Sequencing laboratories prepare DNA libraries in 96-well plates. Staff measure each sample's concentration by fluorescence, dilute all samples to one level and pool them. By hand this takes hours and causes errors. They need a benchtop liquid handling workstation that does the whole sequence unattended, including moving the plates and reading them.

It must fill a plate column of eight wells at once, and also treat two samples separately, each with its own volume. It works with ANSI/SLAS microplates (127.76 x 85.48 mm, wells 9 mm apart), 1.5 ml tubes and universal 200 microlitre tips. Seating one tip takes about 15 N. Staff load plates from the front, which should stay as open as possible. The machine stands with its back to a wall in a clean, dry room, runs all day, and is wiped with mild detergent. Mains is 100 to 240 V.

The maker builds laboratory instruments in small series. It has no budget for moulds, and two fitters assemble the product.

| Need | Target or limit |
|---|---|
| Yearly volume | 120 |
| Volume per transfer | 1 to 200 microlitres |
| Positioning of the tools | within 0.1 mm |
| Places for plates or tubes | at least 8 |
| Temperature-controlled place | up to 95 °C |
| Plate carried | 0.5 kg |
| Width x depth x height | 900 x 750 x 700 mm |
| Mass, complete | 60 kg |
| Hands at the open front | moving tools stopped before they are reached (ISO 13855), or contact within ISO/TS 15066 |
| Factory cost | 14,000 euros |

# The design

**What the arm has to carry**

The largest force is not a plate but tips. Eight tips at 15 N push up on the tool with 120 N. A 0.5 kg plate weighs only 5 N. So tip seating sizes the lift and the arm, while the 0.1 mm target applies when almost nothing pushes.

Nine places in three columns and three rows, 149 and 105 mm apart, fill a base 665 mm wide and leave room at the right for a fluorescence reader. That beats the eight I need.

**One arm from behind, or a bridge**

A beam held at both ends would be stiffer, but its second rail would lie across the opening through which plates are loaded. I hang one arm from a wall at the rear instead and check what that costs. The beam is 6061 aluminium, 464 mm long, 58 high below a thin fin and 19 thick, with about 270,000 mm⁴ in bending if the fin is left out. With the head over the front row, 355 mm out, 120 N lifts it by 120 x 355³ / (3 x 69,000 x 270,000) = 0.1 mm. The nozzles sit 112 mm beside the beam's middle, so twist adds about 0.2 mm and, some 250 mm below that middle, swings them 0.4 mm sideways. That happens only while tips are pressed on, and springs back. I accept it if tips still seat straight, which is to be tested; otherwise the beam must be thicker.

The arm runs in x on two size 12 profile rails, one on the wall's top and one on its face, 129 mm lower. With every tool at the front, about 11 kg acting some 350 mm out gives 38 N m, or roughly 290 N on each rail, shared by two carriages. A 1.2 N m stepper on a 20-tooth, 3 mm pitch pulley (radius 9.55 mm) pulls 125 N, through a 15 mm belt.

Aluminium plate also keeps the mass down. The base alone is 665 x 422.5 x 9.53 mm: 7.2 kg, against 21 kg in steel.

**Three carriages on one pair of rails**

Eight independent channels would do every job, but each needs its own lift, piston drive and y drive. The cost aim rules that out. I use one eight-channel head whose pistons share a single ram, plus two single channels for normalising and pooling. A plate gripper rides beside the head on the same carriage.

All three carriages share two rails and one rack under the beam. Each has its own motor and a 24-tooth, module 1 pinion. Three belts would need three pulley pairs and three return runs in a slim beam. The head's 0.3 N m motor gives 0.3 / 0.012 = 25 N at the rack, each channel's 12.5 N. The mesh has 0.08 mm of play, so the controller must approach each y position from one side.

Sharing rails means that carriages make way for each other. The front channel can't reach the last two well rows of the rear plates. The rear channel and the head can.

**Lifts and pistons**

The head's lift is a NEMA 17 motor with a lead of 1.5 mm: 0.26 x 2π / 0.0015 = 1,089 N before friction. Even with three quarters lost, 272 N remains. I limit it to 200 N at peak and rate it at 130 N, enough for the 120. The nozzles lie 71 mm from the screw, so a long size 12 carriage takes the 8.5 N m, against a usual static rating of about 36. The gripper uses the same lift.

To keep strokes to 150 mm I raise the plates. Most nests stand on posts and hold plates 67 mm above the deck, where the head's nozzles come down to 110 and the tip fills the gap.

The single channels are 18 mm thick, two well pitches, and close up to 18.2 mm. A 20 mm stepper won't fit, so 14 mm servos drive lift and piston. The lift gives 12 N continuously and 36 N for the moment of seating a tip.

The curtain cuts the current just as a hand comes in, so the lifts' screws must hold the tools by friction. At 0.1, which I assume for greased acetal on steel, a screw holds while its lead is under a tenth of its mean circumference: 2.3 mm for the 8 mm screws and 1.4 mm for the channels' 5 mm ones. Leads of 4 and 1.5 mm would run down. I take 1.5 and 1 mm, and accept that a full stroke lasts 3 to 4 s on head and gripper and 1.5 s on the channels.

A syringe pump with tubing would put a long compressible column between pump and tip. I put a 3 mm ground stainless piston directly over each nozzle, sealed by an O-ring in an acetal block. Its area is 7.07 mm², so 200 microlitres take 28.3 mm of the 35 mm stroke, and 1 microlitre takes 0.14 mm, a seventh of a screw turn. A further 5 mm pushes the ejector down and strips the tip, which saves an ejection motor.

**Carrying and reading plates**

The jaws open from 69 to 93 mm round the 85.5 mm plate. A worm-geared motor turns one pinion between two racks and presses 15 N on each side. With rubber at a friction of 0.5 that holds 15 N, three times the plate's weight, and the worm keeps the grip when power goes.

I buy the detector as a module with a telescopic drawer. The drawer brings the plate out over a higher nest, where the gripper can load it. The drawer's door passes only 2.8 mm above a standard plate on that nest, so taller labware must first be moved.

The heated place has a Peltier element under an aluminium block. Polypropylene grows about 1.4 mm over 128 mm on the way to 95 °C, so its pocket is 129.5 mm long, against 128.2 in the other nests.

**Hands behind the open front**

A door would have to be opened for every plate. I fit acrylic side panes and a light curtain across the front. Curtain and relay take 10 ms each, and a hand at 2 m/s moves 40 mm in that time. Allowing 15 ms more for the lifts to stand gives 70 mm, and ISO 13855 asks for at least 100. So the guard's front stands 147 mm before the base. That puts the front channel's flat face 102 mm behind the beams, the nearest nozzle 111 and the open gripper about 125. On a guard 35 mm shallower the face would be at 67 and miss both distances.

The arm's blunt nose is only 68 mm behind the beams. So x runs at 250 mm/s: ½ x 11.2 x 0.25² = 0.35 J, and 125 N, under the 0.49 J and 140 N allowed on a hand. The front channel's y motor shows beside the nose and comes to 82 mm. It rides on the same arm in x and pushes with only 12.5 N in y, so it keeps these limits too. The head's carriage, about 5 kg with a plate, would take 70 ms to stop from 0.35 m/s against its motor's 25 N. So y runs at 0.1 m/s, from which it takes 20. The relay also closes the drive rail over a resistor, against which the motors brake.

**Making 120 a year**

Structure and nests are milled from plate. The structure keeps to stock thicknesses, so many of its broad faces stay as supplied. Covers are laser-cut and bent. The nose, the head's cover and the thermal module's shell have shapes that sheet can't give. Without moulds they are printed in PA12, with inserts or drilled holes where fit matters. The guard is stock 30 mm profile, sawn and drilled. Rails, motors, supply, curtain and detector are bought.

**Cables, assembly and service**

Two round cables reach the arm through an energy chain of 28 mm radius. Three flat cables roll in a tray on the beam, one for each carriage. Boards on the carriages drive the motors there, so only power, bus and a home signal travel. A 24 V, 14.6 A supply covers 13.7 A: 7.5 for drives, 3.6 for heating, 2 for logic and 0.6 for the reader.

The fitters build wall, arm, head, gripper and channels as separate units, then join most of them on dowels. The lifts' lead screws slip into their far bearings with retaining compound, because pressing would load the motors' own bearings. Deck modules lift off two pins. The head's cover comes off with one thumb screw.

**Check against the brief**

- Volume range: the stroke covers 1 to 200 microlitres; accuracy at 1 is to be tested.
- Eight wells at once and two separate samples: met, with the front channel's gap at the rear.
- Positioning within 0.1 mm: to be tested, with y approached from one side. A plate's own play in its pocket, 0.2 mm on each side and up to 0.9 in the heated place when cold, comes on top of it.
- Places: met, nine.
- 95 °C: the pocket allows for it; the temperature is to be tested.
- Plate of 0.5 kg: met, with grip for three times its weight. On the lowest nest, 63 mm above the deck, the pads reach only the top 4 mm of a plate, so that place is to be tested.
- Size: met, 815 x 682 x 621 mm over the curtain's brackets.
- Mass: estimated at 58 kg with the cables, which leaves 2 to spare, but would be about 4 over the limit once the guard has its roof and back; to be weighed.
- Hands: missed. The tools keep the 100 mm of ISO 13855, with 102 at the front channel's face. Whether x, y and the lifts, whose 15 ms are assumed, stand within the 51 ms this allows, 20 of them for curtain and relay, is to be measured. But y stops in its 20 ms only under current, since over the resistor the force fades with the speed, and the relay cuts the drivers at once. It must cut them only after they have braked, 23 to 31 ms later, as x takes 11.2 x 0.25 / 125 = 22.4 ms, and a relay with so short a delay has to be found. The nose, and the front channel's y motor at 82 mm, stay within the force and energy of ISO/TS 15066 by calculation. Its pressure limit, 190 N/cm² on the back of the hand, asks for 0.66 cm² of contact at 125 N. That is to be measured at their edges, which must be padded if they fail. The guard has no roof or back, so reaching over it needs its own risk assessment. Fixed acrylic panes must close both. They weigh about 6 kg, so 4 kg must first come off elsewhere; the covers in aluminium instead of steel would save 2.5 of them. Where the rest comes off and the way for the fan's air are to be worked out.
- Cost: not costed; parts and fitters' hours must be priced before release. The shared ram, stock plate and profile, and the absence of moulds serve it.
- Yearly volume: nothing needs tooling that 120 can't carry. Whether two fitters finish one machine every two working days is to be timed.
- Mains: met, the supply takes 100 to 240 V.
- Running all day: not shown. The life of piston seals, acetal nuts and flat cables must be worked out from the daily strokes.
- Wiping: met for the outer faces, as mild detergent spares paint, acrylic and aluminium; the steel rails must stay dry.

One more weak spot: the lifts have no brakes. Screw friction, helped by the motors' detent in the head's and the gripper's lifts only, must hold the tools without current, which is to be tested. The leads lie about a third under what a friction of 0.1 holds. If the friction proves lower, or the tools creep when shaken, the lifts need brakes that close without current.

**Hands near the tools: what holds up release**

The relay's delay and the guard's roof and back, named above, aren't yet in the model that follows. Both hold up its release.

design.py (build123d, millimetres) builds the pieces and their assembly, and ends with product, the parts list, where each made piece names the folder of its shop programs. Its other words: bodies: what moves as one, the first standing still; joins: how the copies of a body hold; joints: a tree, each at 0 in the pose drawn; after: joints that move first; couples: gears, screws, belts and cables; followers: pushed along until they touch; springs: their two ends; cables: drawn only; order: each copy with the way it comes from, and how far; show: about six seconds of the product at work; yearly: how many are made in a year; spec: the ratings, loads, sizes and flows of such a product; drives: what moves each axis; tools: tool points with their payload. Part 1 of 6:

FILE: design.py
"""Benchtop liquid handling workstation: 8-channel head, two single channels and a plate gripper on one cantilever arm, in a light curtain guard."""

import functools
import math
from collections import namedtuple

from build123d import *


# ---------------------------------------------------------------- stock
STEEL_SHEET, THIN_SHEET, THICK_SHEET = 1.21, 1.52, 1.9
PLATE_5, PLATE_6, PLATE_8, PLATE_10, PLATE_16, PLATE_19 = 4.76, 6.35, 7.94, 9.53, 15.88, 19.05
BOARD_T, BOARD_R = 1.6, 1.5
PRESS, SLIP = -0.02, 0.03  # reamed holes: under and over the pin
LEAD_IN = 0.3  # the chamfer at a reamed hole's mouth
END_GAP = 0.2  # left between the end of an axis's range and its stop
DATUM = 1  # the height of the shoulder that a rail is pushed against

# ---------------------------------------------------------------- standard parts
PITCH = {2: 0.4, 2.5: 0.45, 3: 0.5, 4: 0.7, 5: 0.8, 6: 1, 8: 1.25, 10: 1, 16: 1.5}  # M10 and M16 are the sockets' fine threads
CLEARANCE = {2: 2.4, 2.5: 2.9, 3: 3.4, 4: 4.5, 5: 5.5, 6: 6.6, 8: 8.5}
CAP_HEAD = {2: 3.8, 2.5: 4.5, 3: 5.5, 4: 7, 5: 8.5, 6: 10, 8: 13}  # ISO 4762
CAP_KEY = {2: 1.5, 2.5: 2, 3: 2.5, 4: 3, 5: 4, 6: 5, 8: 6}
LOW_KEY = {2: 1.3, 2.5: 1.5, 3: 2, 4: 2.5, 5: 3}
BUTTON_HEAD = {2.5: (4.7, 1.4), 3: (5.7, 1.65), 4: (7.6, 2.2)}  # ISO 7380
FLAT_HEAD = 2.24  # ISO 10642, times the thread
CLINCH_HOLE = 4.2
INSERT_D, INSERT_L = 4, 5
Rail = namedtuple("Rail", "wide high waist pitch screw hole head sink top gap carriage across deep")
RAIL_12 = Rail(12, 8, 10, 25, 3, 3.5, 6, 4.5, 13, 3, 27, 20, 3.5)
RAIL_9 = Rail(9, 6.5, 7.4, 20, 3, 3.5, 6, 3.5, 10, 2, 20, 15, 3)
RAIL_7 = Rail(7, 4.8, 5.8, 15, 2, 2.4, 4.2, 2.3, 8, 1.5, 17, 12, 2.5)
Carriage = namedtuple("Carriage", "rail long block along")
CARRIAGE_12, CARRIAGE_12_LONG = Carriage(RAIL_12, 34.7, 21.7, 15), Carriage(RAIL_12, 45.4, 32.4, 20)
CARRIAGE_9 = Carriage(RAIL_9, 28.9, 18.9, 10)
CARRIAGE_7, CARRIAGE_7_LONG = Carriage(RAIL_7, 22.5, 13.5, 8), Carriage(RAIL_7, 30.8, 21.8, 13)
Motor = namedtuple("Motor", "side long square screw pilot")  # lengths include the encoder
X_MOTOR, HEAD_Y_MOTOR, CHANNEL_Y_MOTOR = Motor(56.4, 70, 47.14, 4, 38.1), Motor(42.3, 47, 31, 3, 22), Motor(35.2, 46, 26, 3, 22)
LIFT_MOTOR, RAM_MOTOR = Motor(42.3, 42, 31, 3, 22), Motor(35.2, 42, 26, 3, 22)
SLIM_SIDE, SLIM_LIFT_L, SLIM_RAM_L, SLIM_HOLES = 14, 42, 58, (8, 4)  # slim motors: two M2 holes in the side, apart and above the flange
BEARING_688, BEARING_685, BEARING_683 = (8, 10.6, 16, 5), (5, 6.9, 11, 5), (3, 4.3, 7, 3)  # bore, inner ring, outside, width
JOURNAL_PLAY, JOURNAL_ROOM = 0.02, 0.3  # a motor's shaft or screw slips into its far bearing, and its shoulder stands clear of the ring
X_SHAFT, Y_SHAFT, SHAFT_FLAT = (8, 48), (5, 20), 0.5  # diameter and length; the depth of the flat
STUD_D, STUD_L, STANDOFF_STUD = 4, 10, 6
SENSOR, SMALL_SENSOR, SMALL_SENSOR_HOLE = (20, 8, 5), (12, 5, 2), -3  # flat home sensors; a small one's eye lies opposite its hole
BUSH, ROOF_BUSH, BUSH_WALL = (22, 8), (22, 11.5), 0.6  # oval slit grommets, whose holes pass a plug
SLIM_BUSH, SLIM_BUSH_SLOT = 6, (12.6, 3.4)  # fills a notch that the lid closes
FLEX_T, FLEX_CLAMP = 0.2, (3, 3.5, 3.5)  # a flat cable, 2.5 or 3 wide; the rubber pad that clamps two of them in a notch, as it is squeezed
MAGNET, PROBE, GLUE_PLAY = (3, 2), (2, 15), 0.1  # a Hall switch's magnet and the thermistor's probe, each glued into its bore
LUG_T, TOOTHED_WASHER, THIN_WASHER = 0.8, (8, 4.3, 0.8), (7, 3.2, 0.5)  # outside, bore, thickness
CABLE_CLIP, CLIP_BORE, CLIP_LIFT = (14, 9, 6.5), 6.2, 4  # self-adhesive; its cable runs so high over the face
CHAIN_CABLE, CABLE_PLAY = 4, 0.2  # the arm's two round cables
CABLE_TIE, TIE_HEAD, TIE_HOLE = (2.5, 0.9), (4.5, 3.5, 4.5), 3.2
FAN_SIDE, FAN_T, FAN_HOLES = 60, 15, 50
PLATE_L, PLATE_W, WELL_PITCH = 127.76, 85.48, 9  # ANSI/SLAS 1 and 4 microplate
POCKET, POCKET_R = (128.2, 85.9), 3.3  # takes an ANSI/SLAS 1 microplate; its corners are relieved for the standard's sharpest
HOT_POCKET = (129.5, 86.9)  # takes the largest ANSI/SLAS 1 microplate, in polypropylene at 95 C

# ---------------------------------------------------------------- body: from the deck's top at the middle of the body's front
FOOT_D, FOOT_H = 25, 8.5
BODY_Y, DECK_Z = 482, FOOT_H + PLATE_10
WIDTH, BASE_FRONT, BASE_REAR, BASE_R, BASE_BEVEL = 665, -335, 87.5, 12, 1
FEET = [(x, y) for x in (-295, 295) for y in (-305, 62)]
CHEEK_X = WIDTH / 2 - THIN_SHEET
INNER_X = CHEEK_X - PLATE_10
KNEE_Z, SHELF_Z = 178, 214
WALL_Y, WALL_LOW, WALL_TOP = 109, 199, 366
SHELF_REAR = WALL_Y - 10  # the slot for the belt's tongue is too narrow for a finger
WALL_MID, WALL_REAR = WALL_Y + PLATE_19 / 2, WALL_Y + PLATE_19
BACK_LOW, BACK_HIGH = (BASE_REAR + STEEL_SHEET, 157), (WALL_REAR + STEEL_SHEET, 197)  # the ends of the slope under the wall
CHEEK = [(0, 0), (0, KNEE_Z, 6), (92, 268, 10), (92, 348, 6), (104, WALL_TOP, 3), (BACK_HIGH[0], WALL_TOP, 2), (*BACK_HIGH, 3), (*BACK_LOW, 8), (BACK_LOW[0], 0)]
INLET_FLANGE = [(0, -29, 3), (25, -12, 4), (25, 12, 4), (0, 29, 3), (-25, 12, 4), (-25, -12, 4)]
INLET_AT, INLET_CUT, INLET_SCREWS, INLET_T = (38.5, 53.5), (27.5, 47.5), 40, 3  # IEC 60320 C14 inlet with switch and fuse
LARGE_PORTS, SMALL_PORTS = [(33, 108.5 + 25 * k) for k in range(3)], [(56, 120.5 + 25 * k) for k in range(2)]
LARGE_PORT, SMALL_PORT, PORT_L = (16, 19), (10, 12), 9.4  # thread, and the hole in the cheek; the thread's length
PORT_PANEL, SEAM = (72, 174), 0.4  # the rear and top edges of the panel that carries inlet and sockets
COVER_GAP = 0.4  # between a cover and each upright, for their coats and the scatter of the folds
COVER_X = INNER_X - COVER_GAP
COVER_TAB, COVER_TAB_TOP, COVER_HOLES = 20, 160, [(13.5, 30), (13.5, 140)]
COVER_SLIT, COVER_SPRING = (6, 7.5), 30  # slits leave each nut on a tongue of this length, which springs over the gap
DECK_SEAL, DECK_SEAL_IN = 4, 0.6  # a strip on the deck behind the front cover, which presses it in
X_RAIL_L, X_RAIL_Z, X_GROOVE = 620, 237, 14
STOP, STOP_HOLES, X_STOP_X = (8, 15, 9.5), 8, 311
BUFFER = (2, 14, 8)  # the rubber face of a stop
BUMPER, BUMPER_STUD, BUMPER_X, BUMPER_Z, BUMPER_POST_D = (20, 15), (6, 10), 268, 198, 15.875  # stops the arm by its tongue, 4 mm before the rail's stops
BUMPER_Y = (94, 86)  # the left one passes the tension screws' key, the right one the arm's cables
BELT_Y, BELT_Z, BELT_W, BELT_PITCH, BELT_TEETH, PULLEY_TEETH = 58, 194, 15, 3, 412, 20  # HTD 3M
BELT_LAND, BELT_BACK, BELT_TOOTH = 0.4, 0.85, 1.15  # inside and outside the pitch line, and the height of a tooth
PULLEY_R = PULLEY_TEETH * BELT_PITCH / (2 * math.pi)
PULLEY_FLANGE, PULLEY_FACE, PULLEY_HUB, IDLER_SLEEVE = (23, 1.2), 16, (16, 8), 29
X_MOTOR_X = 293
IDLER_X = X_MOTOR_X - (BELT_TEETH - PULLEY_TEETH) * BELT_PITCH / 2
BRACKET_Z, BRACKET_SIDE = 162, 30
BRACKET_TOP = BRACKET_Z + PLATE_8
IDLER_Z = BRACKET_TOP + PLATE_6
TENSION_HOLES = [(X_MOTOR.square / 2 - X_MOTOR_X, y) for y in (46, BELT_Y + X_MOTOR.square / 2)]
KEY_HOLE = 11  # in the shelf, over the tension screws
IDLER_PLATE_X, JACK_SEAT = IDLER_X - 18, 6  # a jack screw in the left upright draws the idler to the belt's tension
OUTBOARD_Z, OUTBOARD_SIDE = 204, 13  # the plate that carries the outer bearing of the X motor's shaft
TRAY_Y, TRAY_X, TRAY_H, TRAY_FOOT = 6, (-215, 258), 145, 20  # electrics tray
ROOF_X, ROOF_REAR = (-195, 32), 43  # the tray's roof keeps drips off the supply
CHAIN_W, CHAIN_H, CHAIN_R, CHAIN_LINK, CHAIN_HOLES = 22, 10, 28, 16, 8  # the energy chain of X; the screws in its end links
TROUGH_ENDS, TROUGH_POSTS, TROUGH_LIP, CHAIN_FIXED_X = (-300, 24), (-272, -20), 10, 4
HANGER_WEB, HANGER_FOOT, HANGER_Y, CHAIN_MOVING_X = 0.5, -24, (46, 84), -15  # from the tongue's middle
HANGER_WINDOW, HANGER_TIE_Y = (52, 72, 152), 76  # the cables pass the web, and are tied to it as they rise at 45 degrees
SUPPLY, SUPPLY_AT, SUPPLY_HOLES = (215, 115, 30), (-85, 78), (150, 50)
RELAY, RELAY_AT, RELAY_HOLES = (22.5, 90, 60), (226, 78), 70
MAIN_BOARD, MAIN_AT, MAIN_HOLES, MAIN_LIFT = (140, 100), (130, 78), (130, 90), 8
MAIN_PLUGS = {"supply": (56, -27), "relay": (-60, -17.5), "stop": (-46, -42), "motor": (-56, 12), "encoder": (-44, 42), "home": (-24, 42), "arm": (0, 40),
              "fan": (22, 42), "ports": (46, 42), "thermal": (22, -40), "reader": (-8, -40)}
FAN_AT, INTAKE_AT, VENT_W, VENT_PITCH = (-60, 44), (150, 70), 4, 8  # the fan lies wholly under the chain's trough
CABLE_SLOT, CABLE_SLOT_AT, GROMMET_WALL = (50, 24), (95, 57), 1.5
EARTH_POINTS = [(-250, y) for y in (36, 48, 24, 12, 72)]  # one wire each: inlet, supply, port panel, front cover, back cover
CHEEK_EARTH, COVER_EARTH, BACK_EARTH = (27, 17), (11, 85), (-235, 20)  # a stud in each painted sheet round the mains
LUG_WINDOW = (44, 13)  # in the left upright, round the port panel's earth lug
X_HOME, X_HOME_POCKET, X_HOME_DEEP = (-256, 203.5), (28, 9), 6.5  # the sensor looks past the left bumper at the back of the tongue

# ---------------------------------------------------------------- deck
COLUMNS, ROWS = [-248 + 149 * k for k in range(3)], [-274 + 105 * k for k in range(3)]
DECK_PIN, DECK_PIN_OUT, DECK_PIN_APART = (4, 12), 4, 90
SMALL_PIN, RAIL_PIN = (3, 10), (3, 8)  # a rail or a carriage is pushed against two rail pins
PIN_HOLE = DECK_PIN[0] + 0.1  # goes onto any slot's pins by hand
PIN_SLOT, PIN_LEAD = (6.5, 4.6), 0.5  # a printed module has a slot for its second pin
CONTACT_D, CONTACT_DEEP, CONTACT_TAIL, THERMAL_CONTACT = 12, 6, 6, (0, 30)
NEST, NEST_T, NEST_PAD, PAD_CORNER, NEST_GUIDE, GUIDE_L, GUIDE_BEVEL = (140, 100), 6, (114, 76, 2), (12, 19), 13, 20, 1.5
POST_D, POSTS_APART, POST_L, HIGH_POST_L = 6.35, (116, 52), 53, 78
POST_THREAD, POST_BEVEL = (3, 7), 0.3
RACK_H, TUBE_D, TUBE_DEEP, TUBE_PITCH, TUBE_X = 25, 11.1, 16.5, 20, -30  # for 1.5 ml tubes
TUBE_SEAT = 6.2  # centres a tube by its cone
TROUGH, TROUGH_X = (22, 72, 20), (20, 47)
TUB, TUB_WALL, TUB_NEST_T, TUB_LAP, TUB_PLAY = (134, 94, 44), 2, 22, 3, 0.25
THERMAL, THERMAL_WALL, THERMAL_FLOOR, THERMAL_R = (140, 104, 73), 2, 5, 5
BEZEL_T, BEZEL_RIM, BEZEL_LIP, BLOCK_GAP = 5, 4, 2, 1.5  # the rim locates the plate's skirt
BEZEL_RIB = (100, 7, 6)  # takes the screws that hold the bezel
DISPLAY = [(-36, THERMAL[2]), (-29, 57), (29, 57), (36, THERMAL[2])]
HOT_BLOCK, PELTIER, PELTIER_SCREWS = (112, 76, 9), (40, 4), 56
PROBE_X, PROBE_UP = 36, 2.3  # the thermistor's bore in the block's front, under the seal
PELTIER_IN, FOAM_T, LEAD_SLOT = 1, 4, 3.6  # how deep the element lies in the hot block; the foam round it
SINK, SINK_Z, SINK_FINS, SINK_HOLES = (131, 72, 6), 58, 24, (122, 60)
BAFFLE_Z, BAFFLE_WAY, AIR_SLOT = 28, (0, -44), 5  # the wall round the fan, between fresh and warm air
READER_AT, READER_L, READER_W, READER_H = (208.5, -191.5), 271, 131.8, 137
HOOD_W, HOOD_Y, HOOD_Z, HOOD_STEP = 139, (-159.5, 96.5), (65, 148), (-8.5, 129)
HOOD_TAB, TAB_GAP, HOOD_FRONT_Z, CHASSIS_FRONT_Z, FRONT_SCREW_X = 12, 0.05, (81, 105), (12, 37, 52), 62
READER_TIES, HOOD_FIXING_AT, HOOD_HOLE = [(110, 34), (110, 104)], (-17, 122), (-43, 94)
DETECTOR_Y, DETECTOR_H, DETECTOR_SCREWS = (THICK_SHEET - READER_L / 2, 95), 143, [(-99, 70), (-20.5, 70), (-122, 34), (60, 34)]
BAY_X, BAY_Y, BAY_Z = -1.3, ROWS[0] - READER_AT[1], 123.5  # the plate's seat in the drawer, which comes out over a microplate on the high nest
DRAWER_W, DRAWER_FLOOR, DRAWER_GUIDE, DRAWER_END, DRAWER_STROKE = 96, 5, 8, 64.5, 78.5  # the stroke of each of its two stages
STAGE_Z, STAGE_W, RUNNER_W, RUNNER_X, KEEL_W = (111, 118), 48, 6, (16, 62), 20
TUNNEL_W, TUNNEL_Z, DOOR_LAP, DOOR_HOLES = DRAWER_W + 1, (STAGE_Z[0] - 0.3, 139), 1.5, 30  # the door lies flush in the hood's side
READER_PINS, READER_CONTACT = [(-40, -112), (40, 108)], (0, 108)
PULL, PULL_AT, PULL_HOLES = (5, 40, 14), (-107.5, 94), 28

# ---------------------------------------------------------------- arm: from the lower edge of the beam's rail face, at the root
BEAM_X, BEAM_Z, ROOT_Y = 245, 340, WALL_Y + DATUM - RAIL_12.top - PLATE_16
BEAM_L, BEAM_H, FIN = 464, 58, (4, 78)
Y_RAIL_L, Y_RAIL_Y, Y_RAIL_Z = 460, -233, (10, 41)
LEG_X, LEG_LOW = (-51, PLATE_19), -119
BAR_X, BAR_REAR, BAR_Z = (-83, 19), 54, WALL_TOP + RAIL_12.top - BEAM_Z
ROOT_DOWELS = [(5, 4), (14, 37)]
TONGUE_X, TONGUE_W, TONGUE_LOW, TONGUE_REAR = -32, 24, BELT_Z - 15, WALL_Y - 1
TONGUE_LUG, TONGUE_TOP, TONGUE_BEVEL = 6, 242, 19  # its lug lies flush in the leg, out of the gripper's way; the cables pass under its bevel
CABLE_GUIDE_X, CABLE_GUIDE_W, CABLE_GUIDE_LEFT = 269.5, 8, 236  # the strip that carries the arm's cables up through the slot, from the body's origin
CABLE_GUIDE_Y, CABLE_GUIDE_Z, CABLE_GUIDE_JOG = (SHELF_REAR + 2, 93), (214.5, 315), 30  # its front in the slot and beside the rail; its knee and top; the jog's angle
CABLE_GUIDE_FLANGE, CABLE_GUIDE_HOLES, CABLE_GUIDE_TIES = (238, 300), [(86.5, 275), (86.5, 294)], (250, 308)
MODULE, PINION_TEETH, PINION_W, PINION_HUB, RACK_PITCH_Z = 1, 24, 6.5, (14, 7.5), -7
PINION_BACKLASH, JAW_BACKLASH = 0.08, 0.06
RACK_Y, RACK_GAPS = (-458, -38), 132
PINION_Z = RACK_PITCH_Z - MODULE * PINION_TEETH / 2
WAY_Z, WAY_LEFT, WAY_HOLE, WAY_HOLES = (36, 98), -2, 26, [(-400 + 60 * k, 78) for k in range(7)]  # the cable way on the beam
END_PLATE = (-22, 32, 5, 74)
NOSE_T, NOSE_REAR = 7.2, -BEAM_L - PLATE_5
SKIRT_X, SKIRT_LOW, SKIRT_TOP, SKIRT_FLANGE, SKIRT_CORNER = (-33, 64), -94, (3, -42), 15, 14
NOSE = [(SKIRT_X[0], SKIRT_LOW, 1), (SKIRT_X[1], SKIRT_LOW, 3), (SKIRT_X[1], -28, 6), (34, 23, 10), (34, WAY_Z[1], 5), (SKIRT_X[0], WAY_Z[1], 3)]
ARM_BOARD, ARM_BOARD_AT, ARM_BOARD_HOLES = (32, 44), (0, -26), [(-12, -18), (12, 18)]
ARM_PLUGS = {"in": (0, -11), "head": (-3.5, 18), "rear": (-6, 12), "front": (-6, 6), "homes": (-8, 0)}
NOZZLE_X, HEAD_Y, HEAD_Z, CHANNEL_Y, CHANNEL_Z = -103, -132, -87, (-334, -354), -77
Y_HOMES = (-34, -106, -136)
Y1_REAR = 79  # from where the head stands to its rear stop
RIBBON_T, RIBBON_W, RIBBON_X, RIBBON_CLAMP_Y = 0.8, 12, 11.5, -170  # the three flat cables that roll, one loop inside the other, in the cable way
RIBBON_CLAMP, RIBBON_CLAMP_HOLES = (18, 11), (10, 6.5)
CABLE_FINGER, CABLE_FINGER_HOLES, FINGER_LEVELS = (25, 9.5, 15.5), (6, 12), (80, 86, 92)  # each carries its cable's upper run at its own height

# ---------------------------------------------------------------- Y carriers: from the carriages' top, level with the beam's lower edge
CARRIER_T, CARRIER_W, CARRIER_Z = 8, 39, (-48, 59)
LUG, LUG_Z, LUG_HOLES, LUG_DOWELS, LUG_HOLE_X = (7.5, 4), (15, 59), (25, 49), (19, 55), -CARRIER_T - 3.5
HEAD_CARRIER_Y, HEAD_CARRIER_FRONT, HEAD_CARRIER_STEP = -137, -22, 13
MOUNT_X, MOUNT_T, MOUNT_FOOT = 33, 4, 8  # the Y motor's bracket

# ---------------------------------------------------------------- lifts of head and gripper: from the foot of the rail's seat, which faces -y
Z_STROKE, HEAD_DOWN = 150, 7  # the head stands so far under the top of its stroke, where its tips clear the shelf
HEAD_LIFT, GRIP_LIFT = (-67, -114, 6), (36.35, -122, 29)
LIFT_SCREW_X, LIFT_SCREW_Y, LIFT_SCREW_D, LIFT_LEAD = 35, -LIFT_MOTOR.side / 2, 8, 1.5
LIFT_NUT, LIFT_NUT_HOLES = (20, 14, 10), 13
STEADY, STEADY_TOP = (18, 30), 7  # the block that carries the screw's lower bearing
SEAT_Z = STEADY_TOP + END_GAP + Z_STROKE
LIFT_MOUNT_Z, LIFT_MOUNT_W = SEAT_Z + LIFT_NUT[2] + END_GAP, 43
LIFT_MOUNT_T, LIFT_RIB = 4, (22, 7, 3)  # a rib under the mount takes its screws
LIFT_FLANGE_Z = LIFT_MOUNT_Z + LIFT_MOUNT_T
LIFT_RAIL_L, LIFT_RAIL_Z, LIFT_PINS_APART = 200, 104, 176
SEAT_END, SEAT_T, SEAT_WING = 14.65, 11, (9, 9.7)  # the wing behind the nut: off the spine, and high
SEAT_HOLE_Y, SEAT_HOLES, SEAT_TOPS, SEAT_DOWEL = -18, ((196.5, 207), (180, 198)), (212, 203), 162  # for the head, and for the gripper
LIFT_TOP, LIFT_FRONT = 216, -45
SPINE_TOP = LIFT_TOP - THIN_SHEET
SPINE_FIXING_X, SPINE_DOWELS = -HEAD_LIFT[0] - RAIL_12.top - CARRIER_T / 2 - 0.5, (17.5, 36.5)  # into the carrier's edge
SPINE_X, SPINE_STEPS = (-13, 97), [(53.5, 58), (60, 95)]
LIFT_COVER_LEG, LIFT_COVER_LOW, LIFT_COVER_WINDOW = (5, 54), 10, 94
LIFT_COVER_HOLES, LIFT_COVER_NOTCH, SMALL_HOLE = [(18, 17), (18, 33), (18, 49), (38, 17), (38, 33), (51, 88), (49, 207), (63, 207)], 6, 2.8  # for cable ties
GRIP_SPINE_X = (-LIFT_SCREW_X - LIFT_MOUNT_W / 2, 25.5)
GRIP_SPINE_SLOTS, GRIP_SPINE_HOLE = [((-15, 193), 24, 8), ((-38, 192), 32, 10)], (3.5, 199)  # each slot's middle, length and width
BRIDGE_X, BRIDGE_Y, BRIDGE_W, BRIDGE_DROP, BRIDGE_HOLES, BRIDGE_TIE = (-25, 18), (-37, 53), 10, 22, (-19, 14.5), (-14, -28.5)
AXIS_BOARD, AXIS_HOLES, STACK_AT, STACK_POSTS = (34, 110), (27, 103), (77.5, 155), (8, 14)
AXIS_PLUGS = {"bus": (0, -45), "y": (0, -3), "z": (0, 17), "p": (0, 37), "sensors": (0, 46)}
CHANNEL_PLUGS = {"bus": (0, -47.5), "y": (0, -5), "z": (-9.5, 17), "p": (-11, 31), "sensors": (-11, 42.25)}

# ---------------------------------------------------------------- pipettors: from the middle of the nozzles' ends
NOZZLE_D, NOZZLE_BORE, NOZZLE_L, NOZZLE_THREAD = 5.8, 1.6, 88, (4, 9.5)
NOZZLE_NECK = (3, 1.5)  # between the shoulder and the thread, where the seal sits
NOZZLE_KEY = (2, 3, 4)  # the hexagon socket in its end: across flats, deep, and the drill's depth
NOZZLE_TAPPED = (NOZZLE_L + NOZZLE_NECK[1] + 0.2, NOZZLE_L + NOZZLE_THREAD[1] + 1.2)
TIP_CONE = (4.6, 5.2, 6)  # takes universal 200 microlitre tips: at its end, at its root, long
SLEEVE_D, SLEEVE_BORE, SLEEVE_Z, SLEEVE_SPIGOT = 7.938, 6.16, 6.5, 7.52
YOKE_Z = (62, 68)
BLOCK_Z, FLOOR_TOP = (85, 141.5), 92
CYLINDER_D, GLAND, NOZZLE_SEAT = 3.3, (4.7, 1.3), NOZZLE_D + 0.1  # the glands squeeze a 1 mm cord by 15%
SEAL_PLATE_T = 3.42
PISTON_BEVEL, SLEEVE_BEVEL, SLEEVE_LEAD, TIP_BEVEL, NOZZLE_BEVEL = 0.4, 0.2, 0.5, 0.3, 0.5
PISTON_D, PISTON_L, PISTON_IN, PISTON_STROKE, EJECT_STROKE = 3, 56, 6, 35, 5  # 28.3 mm of stroke give 200 microlitres
ROD_D, ROD_L, ROD_HEAD, ROD_THREAD = 5, 65, (9.5, 3.2), (4, 8)  # the ejector's shoulder screws
SPRING_D, SPRING_WIRE, SPRING_COILS, SPRING_FREE, SPRING_POCKET = 7.2, 0.6, 16, 50, (8.2, 30)
SPRING_Z = BLOCK_Z[1] - SPRING_POCKET[1]
SPRING_L = BLOCK_Z[0] + ROD_L - SPRING_Z
RAM_Z, RAM_FOOT = BLOCK_Z[0] + ROD_L + ROD_HEAD[1] + PISTON_STROKE, 9.5
PORT_Z, PORT, PRESSURE_BODY = 104, (2.5, 2), (5, 3)  # pressure sensor
HEAD_NOZZLES = [(0, WELL_PITCH * (k - 3.5)) for k in range(8)]
HEAD_RODS, HEAD_BACK_X, HEAD_BACK_W = [(-28, -14), (-28, 14)], 15, 52
HEAD_RIGHT = HEAD_BACK_X + PLATE_6
HEAD_PLAN = [(-58, 24), (-24, 42.5), (11.5, 42.5), (HEAD_RIGHT, 28.5)]  # one side
HEAD_TOP, HEAD_WALL, HEAD_R = 324, 2, 5
HEAD_PROFILE = [(-58, 225), (-24, 259), (-24, 306), (-3, HEAD_TOP)]
SCOOP_R, SCOOP_DEEP, SCOOP_Z, SCOOP_ALONG = 14, 1.6, (118, 205), 0.6
HEAD_BLOCK = [(-35, 21, 4), (-7, 21, 5), (-7, 37, 2), (9, 37, 2), (HEAD_BACK_X, 28)]  # one side
HEAD_YOKE = [(-52, 12, 5), (-36, 20, 4), (-6, 20, 4), (-6, 37.5, 4), (6, 37.5, 4)]  # one side
HEAD_RAIL_L, HEAD_RAIL_Z, HEAD_CARRIAGE_Z, RAM_WALL, RAM_WALL_W = 76, 188, 208.5, 5.5, 30
HEAD_PINS_APART, RAM_PINS_APART, BLOCK_DOWELS = 60, 14, (100, 126)  # they line the pistons up with their seals
RAM_SCREW_X, RAM_SCREW_D, RAM_LEAD, RAM_NUT, RAM_NUT_Z = -3.9, 5, 1, (7.4, 20, 10), 218
RAM_MOUNT_Z, RAM_MOUNT_W = RAM_NUT_Z + RAM_NUT[2] + END_GAP, 34
CHANNEL_T, CHANNEL_FLOOR = 18, 7  # two well pitches thick
LID_Y = THIN_SHEET - CHANNEL_T / 2
PIPETTOR_X, PIPETTOR_TOP, PIPETTOR_WALL, PIPETTOR_BEVEL = (-10, 46), 329, -6, 4
SLIM_BLOCK_RIGHT, SLIM_ROD_X, SLIM_FACE = 32, 22, -3.8
SLIM_RAIL_L, SLIM_RAIL_AT, SLIM_CARRIAGE_Z, SLIM_RAM_Y, SLIM_RAM_REAR = 70, (29, 192), 209.2, (-7.2, -3.2), 4
SLIM_SCREW_X, SLIM_SCREW_D, SLIM_NUT_Z, SLIM_NUT_H, SLIM_NUT_HOLES = 10, 3.5, 206, 10, 9.4
SLIM_SEAT_X, SLIM_SEAT_Z, SLIM_SEAT_DOWELS, FINGER_Y = 40, (263.5, 312), (284, 298), (-7, -4)
HOUSING_X, HOUSING_Z, HOUSING_STEPS, HOUSING_WALL = (54, 150), (91, 327), [(82, 140), (95, 183)], 3
SLIM_LIFT_X, SLIM_LIFT_D, SLIM_LIFT_LEAD, SLIM_WELL = 67, 5, 1, (59, 75)
SLIM_LIFT_RAIL_L, SLIM_LIFT_RAIL_Z, SLIM_LIFT_CARRIAGE_Z = 190, 219, 294.5
SLIM_BOARD_AT, SLIM_BOARD_Y = (122, 255), 4
HOUSING_LID_HOLES = [(78.5, 114), (78.5, 208), (78, 272), (145.5, 187.5), (145.5, 322.5)]
RAM_MAGNET, SEAT_MAGNET = (16.5, SLIM_RAM_REAR, RAM_Z + RAM_FOOT / 2), (56.5, FINGER_Y[1], SLIM_SEAT_Z[0] + SLIM_NUT_H / 2)  # each faces its Hall switch at the top of the stroke
SWITCH_FLOOR, SWITCH_WAY = -1.5, (56, 321)  # the lift's switch lies in the housing's wall, and its lead rises beside the motor
LANE_Y, LANE_X, LANE_LOW = FINGER_Y[1] + 0.3, (53.4, 76), 95.5  # the flat cables roll at a radius of 11 under the seat's finger, between a rib of the pipettor and the housing's wall
FLEX_Z, FLEX_LOOP_Z, FLEX_LIP, FLEX_NOTCH = (261.5, 190), 182.5, 3, 4  # they leave the pipettor and enter the board's room over round lips; the middle of their loop
FLEX_CLAMP_X = (36.5, 79.5)

# ---------------------------------------------------------------- gripper: from the middle of the lower edge of its plate's rail face
GRIP_AT = (12.65, HEAD_Y - 5, SKIRT_LOW)  # at the head's rear stop the open jaws clear the root
GRIP_PLATE, GRIP_RAIL_L, GRIP_RAIL_Z, JAW_PIN = (104, 44), 98, 35, (2.5, 10)
JAW_Y, JAW_W, JAW_STROKE = 26, 20, 12
JAW_HOME_Y, JAW_LEAD_Y, LEAD_BUSH = 42, 24, (5, 3.8, 6.3)  # the jaws' home sensor, and the lined hole that takes its lead to the plate's back
JAW_MODULE, JAW_PINION_TEETH, JAW_PINION_W, JAW_PINION_Z, JAW_RACK_L, JAW_RACK_GAPS = 0.5, 18, 5.5, 13, 51.5, 13
JAW_RACK_Z = JAW_MODULE * JAW_PINION_TEETH / 2
JAW_RACK_HOLES, JAW_RACK_HOLE_Z = (22, 31), 7.7
GEAR_MOTOR, WORM_OFFSET, GEAR_MOTOR_HOLES, GEAR_MOTOR_SHAFT = (20, 42), 7, 11, (3, 14)  # the motor lies along the plate
DROP_X, DROP_FOOT, DROP_LEG, DROP_CRANK = (33.5, 48.5), (2, 28), 22, (56, 70)  # below its crank the bar passes beside the fluorometer
FINGER = [(-8.3, 40, 2), (-8.3, -18, 4), (-38, -18, 2), (-38, -24, 1.5), (-46, -24, 1.5), (-46, -18, 2), (-64, -18, 2), (-70, -24, 2), (-78, -24, 2),
          (-78, -17, 2), (-70, -14, 4), (-58, -14, 2), (-58, -10, 1.5), (-18, -10, 3), (-18, 40, 2)]
PAD, PADS = (5, 1.5), [(-74.5, -20.5), (-42, -20.5)]
GRIP_CENTRE = ((PADS[0][0] + PADS[1][0]) / 2, 0, PADS[0][1])

# ---------------------------------------------------------------- guard: from the bench, at the middle of its front
GUARD, PROFILE, CAP_T = (815, 670, 621), 30, 2
SLOT_W, SLOT_LIP, SLOT_ROOM, CORE, CORE_BORE = 8.2, 2.2, 16.5, 11, 6.8  # 30 mm profile with 8 mm slots on two faces
CLOSED_WALL = 3  # its other two faces take an M3 thread
GUARD_X, POST_H, GUARD_MID = (GUARD[0] - PROFILE) / 2, GUARD[2] - 2 * CAP_T, GUARD[2] / 2
SIDE_RAIL_L, FRONT_RAIL_L = GUARD[1] - 3 * PROFILE, GUARD[0] - 2 * PROFILE
SIDE_MID, RAIL_RISE = 2 * PROFILE + SIDE_RAIL_L / 2, (POST_H - PROFILE) / 2
PLUG_D, PLUG_RISE, PLUG_HOLE = 18, 259, 14
PANE_T, PANE_IN, NOTCH_Y, NOTCH_TOP = 4.76, 7, (508, 594), 201
CURTAIN, CURTAIN_Y = (18, 30, 555), 18
CLIP, CLIP_X, CLIP_RISE, CLIP_SCREWS = (34, 12, 46), 374, 206, (-13, 2)  # the curtain's brackets; their screws to the post and the bar
TAB_L, TAB_Y, TAB_STUDS, TAB_SCREWS, TAB_PAST, TAB_R = 150, 350, 100, 110, 10, 3


# ================================================================ ways of drawing

UP, DOWN, LEFT, RIGHT, FRONT, REAR = (0, 0, 1), (0, 0, -1), (-1, 0, 0), (1, 0, 0), (0, -1, 0), (0, 1, 0)
BOTH = (-1, 1)
CUT = Mode.SUBTRACT
ON_FLOOR = (Align.CENTER, Align.CENTER, Align.MIN)


def level(z):
    """Sketch in x and y; extrudes upward."""
    return Plane.XY.offset(z)


def side(x):
    """Sketch in y and z; extrudes to the right."""
    return Plane.YZ.offset(x)


def front(y):
    """Sketch in x and z; extrudes to the front."""
    return Plane.XZ.offset(-y)


def at(point, z=UP, x=None):
    """A place whose z, and x, point the given ways."""
    return Plane(point, x_dir=x or (REAR if abs(Vector(z).X) > 0.5 else RIGHT), z_dir=z).location


def spot(place, point):
    return (place * Pos(*point)).position


def heading(place, way):
    return spot(place, way) - place.position


def grid(wide, high, centre=(0, 0)):
    return [(centre[0] + u * wide / 2, centre[1] + v * high / 2) for u in BOTH for v in BOTH]


def mirrored(half):
    """An outline from its one side."""
    return [*half, *[(u, -v, *r) for u, v, *r in half[::-1]]]


def contour(corners):
    """The face inside the corners (u, v), each with a radius if it has a third number."""
    edges, ends = [], []
    for k, (u, v, *radius) in enumerate(corners):
        here = Vector(u, v)
        if not any(radius):
            ends.append((here, here))
            continue
        back, on = [(Vector(*corners[n % len(corners)][:2]) - here).normalized() for n in (k - 1, k + 1)]
        half = math.acos(back.dot(on)) / 2
        reach = radius[0] / math.tan(half)
        ends.append((here + back * reach, here + on * reach))
        edges.append(Edge.make_three_point_arc(ends[-1][0], here + (back + on).normalized() * radius[0] * (1 / math.sin(half) - 1), ends[-1][1]))
    edges += [Edge.make_line(a[1], b[0]) for a, b in zip(ends, ends[1:] + ends[:1]) if (a[1] - b[0]).length > 1e-6]
    face = Face(Wire(edges))
    return face if face.normal_at().Z > 0 else -face


def outline(corners, mode=Mode.ADD):
    add(contour(corners), mode=mode)


def span(u0, u1, v0, v1, radius=0, mode=Mode.ADD):
    outline([(u0, v0, radius), (u1, v0, radius), (u1, v1, radius), (u0, v1, radius)], mode)


def inset(line, by):
    """The open line of corners, moved to its left."""
    ways = [(Vector(*b[:2]) - Vector(*a[:2])).normalized() for a, b in zip(line, line[1:])]
    lefts = [Vector(-w.Y, w.X) for w in ways]
    moves = [lefts[0], *[(a + b) / (1 + a.dot(b)) for a, b in zip(lefts, lefts[1:])], lefts[-1]]
    return [(p[0] + by * m.X, p[1] + by * m.Y) for p, m in zip(line, moves)]


def folded(line, thick):
    """The edge of a sheet that lies to the left of the line, bent to an inner radius of its thickness."""
    turns = [(b[0] - a[0]) * (c[1] - b[1]) > (b[1] - a[1]) * (c[0] - b[0]) for a, b, c in zip(line, line[1:], line[2:])]
    near, far = [[0, *[thick * (1 + (left == outer)) for left in turns], 0] for outer in (True, False)]
    outline([(*p, r) for p, r in zip(line, near)] + [(*p, r) for p, r in zip(inset(line, thick), far)][::-1])


def turned(profile):
    """A body of revolution about z from corners (radius, z)."""
    return Solid.revolve(Plane.XZ * contour(profile), 360, Axis.Z)


def sink_holes(points, way, steps):
    """Holes of the section (diameter, depth), ... from each point along the way."""
    tool = turned([(0, steps[0][1]), *[(d / 2, deep) for d, deep in steps], *[(0, steps[-1][1])] * bool(steps[-1][0])])
    with Locations(*[at(tuple(p), tuple(way)) for p in points]):
        add(tool, mode=CUT)


def drill_point(d, deep):
    return [(d, deep), (0, deep + 0.3 * d)]


def drill(points, way, d, deep, blind=False):
    sink_holes(points, way, [(d, 0), *(drill_point(d, deep) if blind else [(d, deep)])])


def ream(points, way, d, deep, blind=False, lead=LEAD_IN):
    """A fitting hole with a lead-in."""
    sink_holes(points, way, [(d + 2 * lead, 0), (d, lead), (d, deep), *([(d - 0.2, deep), *drill_point(d - 0.2, deep + 0.6)] if blind else [])])


def tap(points, way, d, deep, blind=False):
    """A thread at its major diameter; a blind one has the tap drill's hole beyond it."""
    core = d - PITCH[d]
    sink_holes(points, way, [(d, 0), (d, deep), *([(core, deep), *drill_point(core, deep + 1.5 * PITCH[d] + 0.2)] if blind else [])])


def thread(d, start, end, male=False):
    return {"male": male, "d": d, "pitch": PITCH[d], "from": list(start), "to": list(end)}


def involute(module, teeth, backlash):
    """The outline of a 20 degree spur gear with a tooth on +x."""
    pitch = module * teeth / 2
    base, root, tip = pitch * math.cos(math.radians(20)), pitch - 1.25 * module, pitch + module
    roll = lambda r: math.sqrt(max(r / base, 1) ** 2 - 1) - math.acos(min(base / r, 1))
    half = lambda r: (math.pi * module - 2 * backlash) / (4 * pitch) + roll(pitch) - roll(r)
    point = lambda r, angle: Vector(r * math.cos(angle), r * math.sin(angle))
    edges = []
    for k in range(teeth):
        mid, after = 2 * math.pi * k / teeth, 2 * math.pi * (k + 1) / teeth
        for s in BOTH:
            edges.append(Edge.make_line(point(root, mid + s * half(root)), point(base, mid + s * half(base))))
            edges.append(Edge.make_three_point_arc(*[point(r, mid + s * half(r)) for r in (base, pitch, tip)]))
        edges.append(Edge.make_three_point_arc(*[point(tip, mid + s * half(tip)) for s in (-1, 0, 1)]))
        edges.append(Edge.make_three_point_arc(point(root, mid + half(root)), point(root, (mid + after) / 2), point(root, after - half(root))))
    face = Face(Wire(edges))
    add(face if face.normal_at().Z > 0 else -face)


def rack_gaps(module, count, backlash):
    """The corners of a row of tooth gaps round u = 0, with the pitch line on v = 0 and the teeth pointing to -v."""
    half, slope = math.pi * module / 4 + backlash / 2, math.tan(math.radians(20))
    gap = [(-half - slope * module, -module), (-half + slope * 1.25 * module, 1.25 * module), (half - slope * 1.25 * module, 1.25 * module), (half + slope * module, -module)]
    return [((k - (count - 1) / 2) * math.pi * module + u, v) for k in range(count) for u, v in gap]

class Screws:
    """A pattern of like screws: the way they are driven, the points that their heads bear on, the thickness that they clamp, and each (body, place) where the pattern is used."""

    every = []

    def __init__(self, name, way, points, grip, *uses):
        self.name, self.way, self.points, self.grip, self.uses = name, Vector(way), [Vector(*p) for p in points], grip, uses
        self.kind, size = name.split(" screw ")
        self.d, self.length = map(float, size.lstrip("M").split("x"))
        first = sum(len(s.points) * len(s.uses) for s in Screws.every if s.name == name) + 1
        self.copies = [[f"{name}-{first + u * len(points) + k}" for k in range(len(points))] for u in range(len(uses))]
        Screws.every.append(self)

    def seen(self, piece, uses, along=0):
        """The points and the way, for a piece that stands at another place than the pattern."""
        moves = [piece.inverse() * self.uses[u][1] for u in uses] if piece else [Location()]
        return [spot(m, p + self.way * along) for m in moves for p in self.points], heading(moves[0], self.way)

    def clear(self, piece=None, sink=0, uses=(0,)):
        """Cuts the clearance holes, countersunk for flat heads, or counterbored by sink."""
        hole, head = CLEARANCE[self.d], FLAT_HEAD * self.d
        mouth = [(head, 0), (hole, (head - hole) / 2)] if self.kind == "Flat" else [(CAP_HEAD[self.d] + 0.6, -sink), (CAP_HEAD[self.d] + 0.6, 0), (hole, 0)] if sink else [(hole, 0)]
        sink_holes(*self.seen(piece, uses), [*mouth, (hole, self.grip)])

    def tap(self, piece=None, through=0, uses=(0,)):
        """Cuts the tapped holes: blind, or through a wall."""
        tap(*self.seen(piece, uses, self.grip), self.d, through or self.length - self.grip + 1.5 * PITCH[self.d] + 0.1, not through)

    def threads(self, deep, piece=None, uses=(0,)):
        """The tapped holes of a bought piece."""
        points, way = self.seen(piece, uses, self.grip)
        return [thread(self.d, p, p + way * deep) for p in points]

    def step(self, *uses, by=()):
        """Driving them in, as a step of the order; by is the way round to a covered place."""
        uses = uses or range(len(self.uses))
        out = heading(self.uses[uses[0]][1], -self.way)
        way = {"path": [list(out * (self.length + 12)), *map(list, by)]} if by else {"from": list(out), "travel": self.length + 12}
        return {"put": [c for u in uses for c in self.copies[u]], **way}


def rail_holes(rail, length):
    count = int((length - 8) // rail.pitch) + 1
    return [(k - (count - 1) / 2) * rail.pitch for k in range(count)]


def rail_screws(rail, length, *uses):
    seat = rail.high - rail.sink
    return Screws({3: "Cap screw M3x8", 2: "Cap screw M2x6"}[rail.screw], DOWN, [(x, 0, seat) for x in rail_holes(rail, length)], seat, *uses)


def carriage_screws(name, carriage, grip, *uses):
    return Screws(name, DOWN, [(x, y, carriage.rail.top + grip) for x, y in grid(carriage.along, carriage.rail.across)], grip, *uses)


# ================================================================ where the units stand

BODY = Pos(0, BODY_Y, DECK_Z)
ARM = BODY * Pos(BEAM_X, ROOT_Y, BEAM_Z)
HEAD = ARM * Pos(NOZZLE_X, HEAD_Y, HEAD_Z)
CHANNELS = [ARM * Pos(NOZZLE_X, y, CHANNEL_Z) for y in CHANNEL_Y]
CARRIER_OFFSET = (CHANNEL_T + LUG[1]) / 2
CARRIER_Y = [HEAD_CARRIER_Y, CHANNEL_Y[0] + CARRIER_OFFSET, CHANNEL_Y[1] - CARRIER_OFFSET]
CARRIERS = [ARM * Pos(-RAIL_12.top, y, 0) for y in CARRIER_Y]
LIFTS, HANDS = [ARM * Pos(*HEAD_LIFT), ARM * Pos(*GRIP_LIFT) * Rot(0, 0, 90)], (1, -1)
GRIP = ARM * Pos(*GRIP_AT)
JAWS = [GRIP * Pos(0, 0, JAW_PINION_Z) * Rot(turn, 0, 0) for turn in (0, 180)]

UPRIGHTS = [BODY * Pos(s * (INNER_X + PLATE_10 / 2), 0, 0) for s in BOTH]
X_RAILS = [BODY * Pos(0, WALL_MID, WALL_TOP), BODY * at((0, WALL_Y + DATUM, X_RAIL_Z), FRONT)]
X_CARRIAGES = [rail * Pos(BEAM_X + x, 0, 0) for rail, ends in zip(X_RAILS, (BAR_X, LEG_X)) for x in (ends[0] + CARRIAGE_12.long / 2, ends[1] - CARRIAGE_12.long / 2)]
STOP_BACK = BUFFER[0] + STOP[0] / 2
Y_STOP_Y = HEAD_CARRIER_Y + CARRIAGE_12.long / 2 + Y1_REAR + END_GAP + STOP_BACK
STOPS = [*[BODY * Pos(s * (X_STOP_X + STOP_BACK), WALL_MID + (RAIL_12.wide - STOP[1]) / 2, WALL_TOP) * Rot(0, 0, 90 - 90 * s) for s in BOTH],
         ARM * at((0, Y_STOP_Y, sum(Y_RAIL_Z) / 2), LEFT)]
DRIVE_BRACKETS = [BODY * Pos(X_MOTOR_X, BELT_Y, BRACKET_Z), BODY * Pos(-X_MOTOR_X, BELT_Y, BRACKET_TOP) * Rot(0, 180, 0)]
X_DRIVE = DRIVE_BRACKETS[0] * Rot(180, 0, 0)
PULLEY, IDLER = BODY * Pos(X_MOTOR_X, BELT_Y, BELT_Z), BODY * Pos(IDLER_X, BELT_Y, BELT_Z)
TONGUE = BODY * Pos(BEAM_X + TONGUE_X, 0, 0)
BELT_CLAMP = TONGUE * at((0, BELT_Y + PULLEY_R - BELT_LAND, BELT_Z), FRONT)
OUTBOARD = BODY * Pos(X_MOTOR_X, BELT_Y, OUTBOARD_Z)
BUMPER_POST_L = INNER_X - BUMPER_X - BUMPER[1]
BUMPER_POSTS = [BODY * at((s * INNER_X, y, BUMPER_Z), (-s, 0, 0)) for s, y in zip(BOTH, BUMPER_Y)]
TROUGH_FLOOR = HIGH_POST_L + THICK_SHEET
HANGER_FLOOR = TROUGH_FLOOR + 2 * CHAIN_R
CHAIN_ENDS = [BODY * Pos(CHAIN_FIXED_X, BELT_Y, TROUGH_FLOOR), TONGUE * Pos(CHAIN_MOVING_X, BELT_Y, HANGER_FLOOR)]
CHAIN_LOW, CHAIN_HIGH = TROUGH_FLOOR + CHAIN_H / 2, HANGER_FLOOR + CHAIN_H / 2
CABLES_APART, CABLE_OFF = CHAIN_CABLE + CABLE_PLAY, THICK_SHEET + CABLE_PLAY + CHAIN_CABLE / 2  # a tied cable's middle from the other's, and from the sheet's bare face
CABLE_GUIDE_FOOT = CHAIN_HIGH + CABLE_GUIDE_Y[0] + CABLE_OFF - BELT_Y
CABLE_GUIDE_KNEES = [(CABLE_GUIDE_Y[1], CABLE_GUIDE_Z[0] + (CABLE_GUIDE_Y[0] - CABLE_GUIDE_Y[1]) / math.tan(math.radians(CABLE_GUIDE_JOG))), (CABLE_GUIDE_Y[0], CABLE_GUIDE_Z[0])]
CABLE_GUIDE_LINE = [(CABLE_GUIDE_Y[1], CABLE_GUIDE_Z[1]), *CABLE_GUIDE_KNEES, (CABLE_GUIDE_Y[0], CABLE_GUIDE_FOOT)]
HANGER_TIE = at((HANGER_WEB - THICK_SHEET, HANGER_TIE_Y, CHAIN_HIGH + HANGER_TIE_Y - BELT_Y), (0, 1, 1), (0, -1, 1))
CABLE_TIES = [TONGUE * HANGER_TIE, BODY * at((CABLE_GUIDE_TIES[0], CABLE_GUIDE_Y[0], CABLE_GUIDE_FOOT), RIGHT, DOWN),
              BODY * Pos(CABLE_GUIDE_X, *[sum(ends) / 2 for ends in zip(*CABLE_GUIDE_KNEES)]) * Rot(CABLE_GUIDE_JOG, 0, 0), BODY * Pos(CABLE_GUIDE_X, CABLE_GUIDE_Y[1], CABLE_GUIDE_TIES[1])]
TRAY_FACE = TRAY_Y + STEEL_SHEET
SUPPLY_PLACE, RELAY_PLACE = [BODY * at((x, TRAY_FACE, z), REAR, LEFT) for x, z in (SUPPLY_AT, RELAY_AT)]
MAIN_PLACE = BODY * at((MAIN_AT[0], TRAY_Y + MAIN_LIFT, MAIN_AT[1]), REAR, LEFT)
INLET = BODY * at((-WIDTH / 2, *INLET_AT), LEFT, FRONT)
EARTH_STUDS = [(BODY * at((-WIDTH / 2, *CHEEK_EARTH), RIGHT, FRONT), THIN_SHEET), (BODY * at((-COVER_X, *COVER_EARTH), RIGHT, UP), STEEL_SHEET),
               (BODY * at((BACK_EARTH[0], BACK_LOW[0], BACK_EARTH[1]), FRONT), STEEL_SHEET)]  # each with the thickness under its lug
SLOTS = {(c, r): BODY * Pos(x, y, 0) for c, x in enumerate(COLUMNS) for r, y in enumerate(ROWS)}
RISERS = [(SLOTS[c, r], POST_L) for r in (2, 1) for c in range(3)] + [(SLOTS[2, 0], HIGH_POST_L)]
LOWER_NESTS, UPPER_NESTS = [slot for slot, _ in RISERS], [slot * Pos(0, 0, NEST_T + post) for slot, post in RISERS]
TUB_PLACE, THERMAL_PLACE, READER = SLOTS[0, 0], SLOTS[1, 0], BODY * Pos(*READER_AT, 0)
SINK_PLACE = THERMAL_PLACE * Pos(0, 0, SINK_Z)
DRAWER = READER * Pos(0, BAY_Y, 0)
FANS = [BODY * at((FAN_AT[0], BASE_REAR, FAN_AT[1]), FRONT), SINK_PLACE * at((0, 0, -SINK_FINS), DOWN)]
SLOT_PINS = [(s * DECK_PIN_APART / 2, 0) for s in BOTH]
DECK_PINS = [(x + u, y + v) for x in COLUMNS for y in ROWS for u, v in SLOT_PINS] + [(READER_AT[0] + u, READER_AT[1] + v) for u, v in READER_PINS]
CONTACTS = [(COLUMNS[1] + THERMAL_CONTACT[0], ROWS[0] + THERMAL_CONTACT[1]), (READER_AT[0] + READER_CONTACT[0], READER_AT[1] + READER_CONTACT[1])]
UPRIGHT_DOWEL, WALL_DOWELS = 44, (248, 316)

Y_RAILS = [ARM * at((0, Y_RAIL_Y, z), LEFT) for z in Y_RAIL_Z]
Y_CARRIAGES = [rail * Pos(y - Y_RAIL_Y, 0, 0) for y in CARRIER_Y for rail in Y_RAILS]
RACK = ARM * Pos(PLATE_19 - PLATE_6, sum(RACK_Y) / 2, RACK_PITCH_Z)
Y_DRIVES = [carrier * at((MOUNT_X + MOUNT_T, 0, PINION_Z), RIGHT, UP) for carrier in CARRIERS]
MESH_TURNS = [((y - sum(RACK_Y) / 2) / (math.pi * MODULE) - (RACK_GAPS - 1) / 2) % 1 * 360 / PINION_TEETH for y in CARRIER_Y]
Y_SHAFTS = [drive * Rot(0, 0, turn) for drive, turn in zip(Y_DRIVES, MESH_TURNS)]
PINIONS = [shaft * Pos(0, 0, -MOUNT_T - 1 - PINION_W) for shaft in Y_SHAFTS]
LIFT_RAILS = [lift * at((0, 0, LIFT_RAIL_Z), FRONT, UP) for lift in LIFTS]
SEATS = [lift * Pos(0, 0, -down) for lift, down in zip(LIFTS, (HEAD_DOWN, 0))]
LIFT_CARRIAGES = [seat * at((0, 0, SEAT_Z + CARRIAGE_12_LONG.long / 2), FRONT, UP) for seat in SEATS]
LIFT_AXES = [lift * Pos(hand * LIFT_SCREW_X, LIFT_SCREW_Y, 0) for lift, hand in zip(LIFTS, HANDS)]
LIFT_DRIVES, LIFT_MOUNTS = [[axis * Pos(0, 0, z) for axis in LIFT_AXES] for z in (LIFT_FLANGE_Z, LIFT_MOUNT_Z)]
LIFT_NUTS, STEADIES = [seat * Pos(hand * LIFT_SCREW_X, LIFT_SCREW_Y, SEAT_Z) for seat, hand in zip(SEATS, HANDS)], [axis * Pos(0, 0, STEADY_TOP - PLATE_6) for axis in LIFT_AXES]
SEAT_FACES = [seat * at((-hand * SEAT_END, SEAT_HOLE_Y, 0), (-hand, 0, 0), UP) for seat, hand in zip(SEATS, HANDS)]
LIFT_PINS = [(-(RAIL_12.wide + RAIL_PIN[0]) / 2, LIFT_RAIL_Z + s * LIFT_PINS_APART / 2) for s in BOTH]
STACK = LIFTS[0] * at((STACK_AT[0], 0, STACK_AT[1]), FRONT)
STACK_LEVELS = [0, STACK_POSTS[0] + BOARD_T]
AXIS_BOARDS = [STACK * Pos(0, 0, low + post) for low, post in zip(STACK_LEVELS, STACK_POSTS)]
CHANNEL_BOARDS = [c * at((SLIM_BOARD_AT[0], SLIM_BOARD_Y, SLIM_BOARD_AT[1]), FRONT) for c in CHANNELS]
CABLE_FINGERS = [LIFTS[0] * Pos(SPINE_STEPS[1][0], PLATE_10 / 2, FINGER_LEVELS[0] - THIN_SHEET - HEAD_LIFT[2]) * Rot(180, 0, 0),
                 *[c * Pos(HOUSING_STEPS[1][0], 0, z - CHANNEL_Z) for c, z in zip(CHANNELS, FINGER_LEVELS[1:])]]
ARM_BOARD_FOOT = ARM * at((ARM_BOARD_AT[0], 0, ARM_BOARD_AT[1]), FRONT)
ARM_BOARD_PLACE = ARM_BOARD_FOOT * Pos(0, 0, STACK_POSTS[0])
HOMES = [BODY * at((X_HOME[0], WALL_Y + X_HOME_DEEP, X_HOME[1]), FRONT), *[ARM * at((0, y, 68), LEFT) for y in Y_HOMES],
         *[lift * at((hand * 18.5, 0, SEAT_Z), FRONT, DOWN) for lift, hand in zip(LIFTS, HANDS)]]

HEAD_RAIL = HEAD * at((HEAD_BACK_X, 0, HEAD_RAIL_Z), LEFT, UP)
HEAD_CARRIAGE = HEAD_RAIL * Pos(HEAD_CARRIAGE_Z - HEAD_RAIL_Z, 0, 0)
HEAD_PINS = [((RAIL_9.wide + RAIL_PIN[0]) / 2, HEAD_RAIL_Z + s * HEAD_PINS_APART / 2) for s in BOTH]
RAM_FACE, RAM_PINS = HEAD_BACK_X - RAIL_9.top, [((RAIL_9.carriage + RAIL_PIN[0]) / 2, HEAD_CARRIAGE_Z + s * RAM_PINS_APART / 2) for s in BOTH]
RAM_MOUNT, RAM_DRIVE, RAM_NUT_PLACE = [HEAD * Pos(RAM_SCREW_X, 0, z) for z in (RAM_MOUNT_Z, RAM_MOUNT_Z + PLATE_6, RAM_NUT_Z)]
BORES = [HEAD * Pos(*p, 0) for p in HEAD_NOZZLES] + CHANNELS
RODS = [HEAD * Pos(*p, 0) for p in HEAD_RODS] + [c * Pos(SLIM_ROD_X, 0, 0) for c in CHANNELS]
HEAD_PORT, SLIM_PORT = (HEAD_BLOCK[2][0], HEAD_NOZZLES[0][1], PORT_Z), (0, SLIM_FACE, PORT_Z)
PRESSURE_SENSORS = [HEAD * at(HEAD_PORT, LEFT), *[c * at(SLIM_PORT, FRONT) for c in CHANNELS]]
SLIM_RAIL_Y = SLIM_RAM_Y[1] + RAIL_7.top
SLIM_RAILS = [c * at((SLIM_RAIL_AT[0], SLIM_RAIL_Y, SLIM_RAIL_AT[1]), FRONT, UP) for c in CHANNELS]
SLIM_CARRIAGES = [rail * Pos(SLIM_CARRIAGE_Z - SLIM_RAIL_AT[1], 0, 0) for rail in SLIM_RAILS]
SLIM_RAM_NUTS, SLIM_LIFT_NUTS = [[c * Pos(x, 0, z) for c in CHANNELS] for x, z in ((SLIM_SCREW_X, SLIM_NUT_Z), (SLIM_LIFT_X, SLIM_SEAT_Z[0]))]
SLIM_RAM_DRIVES, SLIM_LIFT_DRIVES = [[nut * Pos(0, 0, SLIM_NUT_H + END_GAP) for nut in nuts] for nuts in (SLIM_RAM_NUTS, SLIM_LIFT_NUTS)]
SLIM_FLANGE_Z = SLIM_SEAT_Z[0] + SLIM_NUT_H + END_GAP
SLIM_LIFT_RAILS = [c * at((HOUSING_X[0], 0, SLIM_LIFT_RAIL_Z), LEFT, UP) for c in CHANNELS]
SLIM_LIFT_CARRIAGES = [rail * Pos(SLIM_LIFT_CARRIAGE_Z - SLIM_LIFT_RAIL_Z, 0, 0) for rail in SLIM_LIFT_RAILS]
SLIM_BEARINGS = [c * Pos(SLIM_LIFT_X, 0, HOUSING_Z[0]) for c in CHANNELS]
GRIP_RAIL = GRIP * at((0, 0, GRIP_RAIL_Z), LEFT)
JAW_CARRIAGES = [GRIP_RAIL * Pos(s * JAW_Y, 0, 0) for s in BOTH]
JAW_PLACES, FINGERS = [GRIP * Pos(0, s * JAW_Y, 0) for s in BOTH], [GRIP * Pos(0, s * (JAW_Y + (JAW_W + PLATE_6) / 2), 0) for s in BOTH]
JAW_OUT, JAW_X = JAW_Y + JAW_W / 2, -RAIL_7.top - PLATE_6 / 2
JAW_DRIVE = GRIP * at((PLATE_6, 0, JAW_PINION_Z), RIGHT, UP)
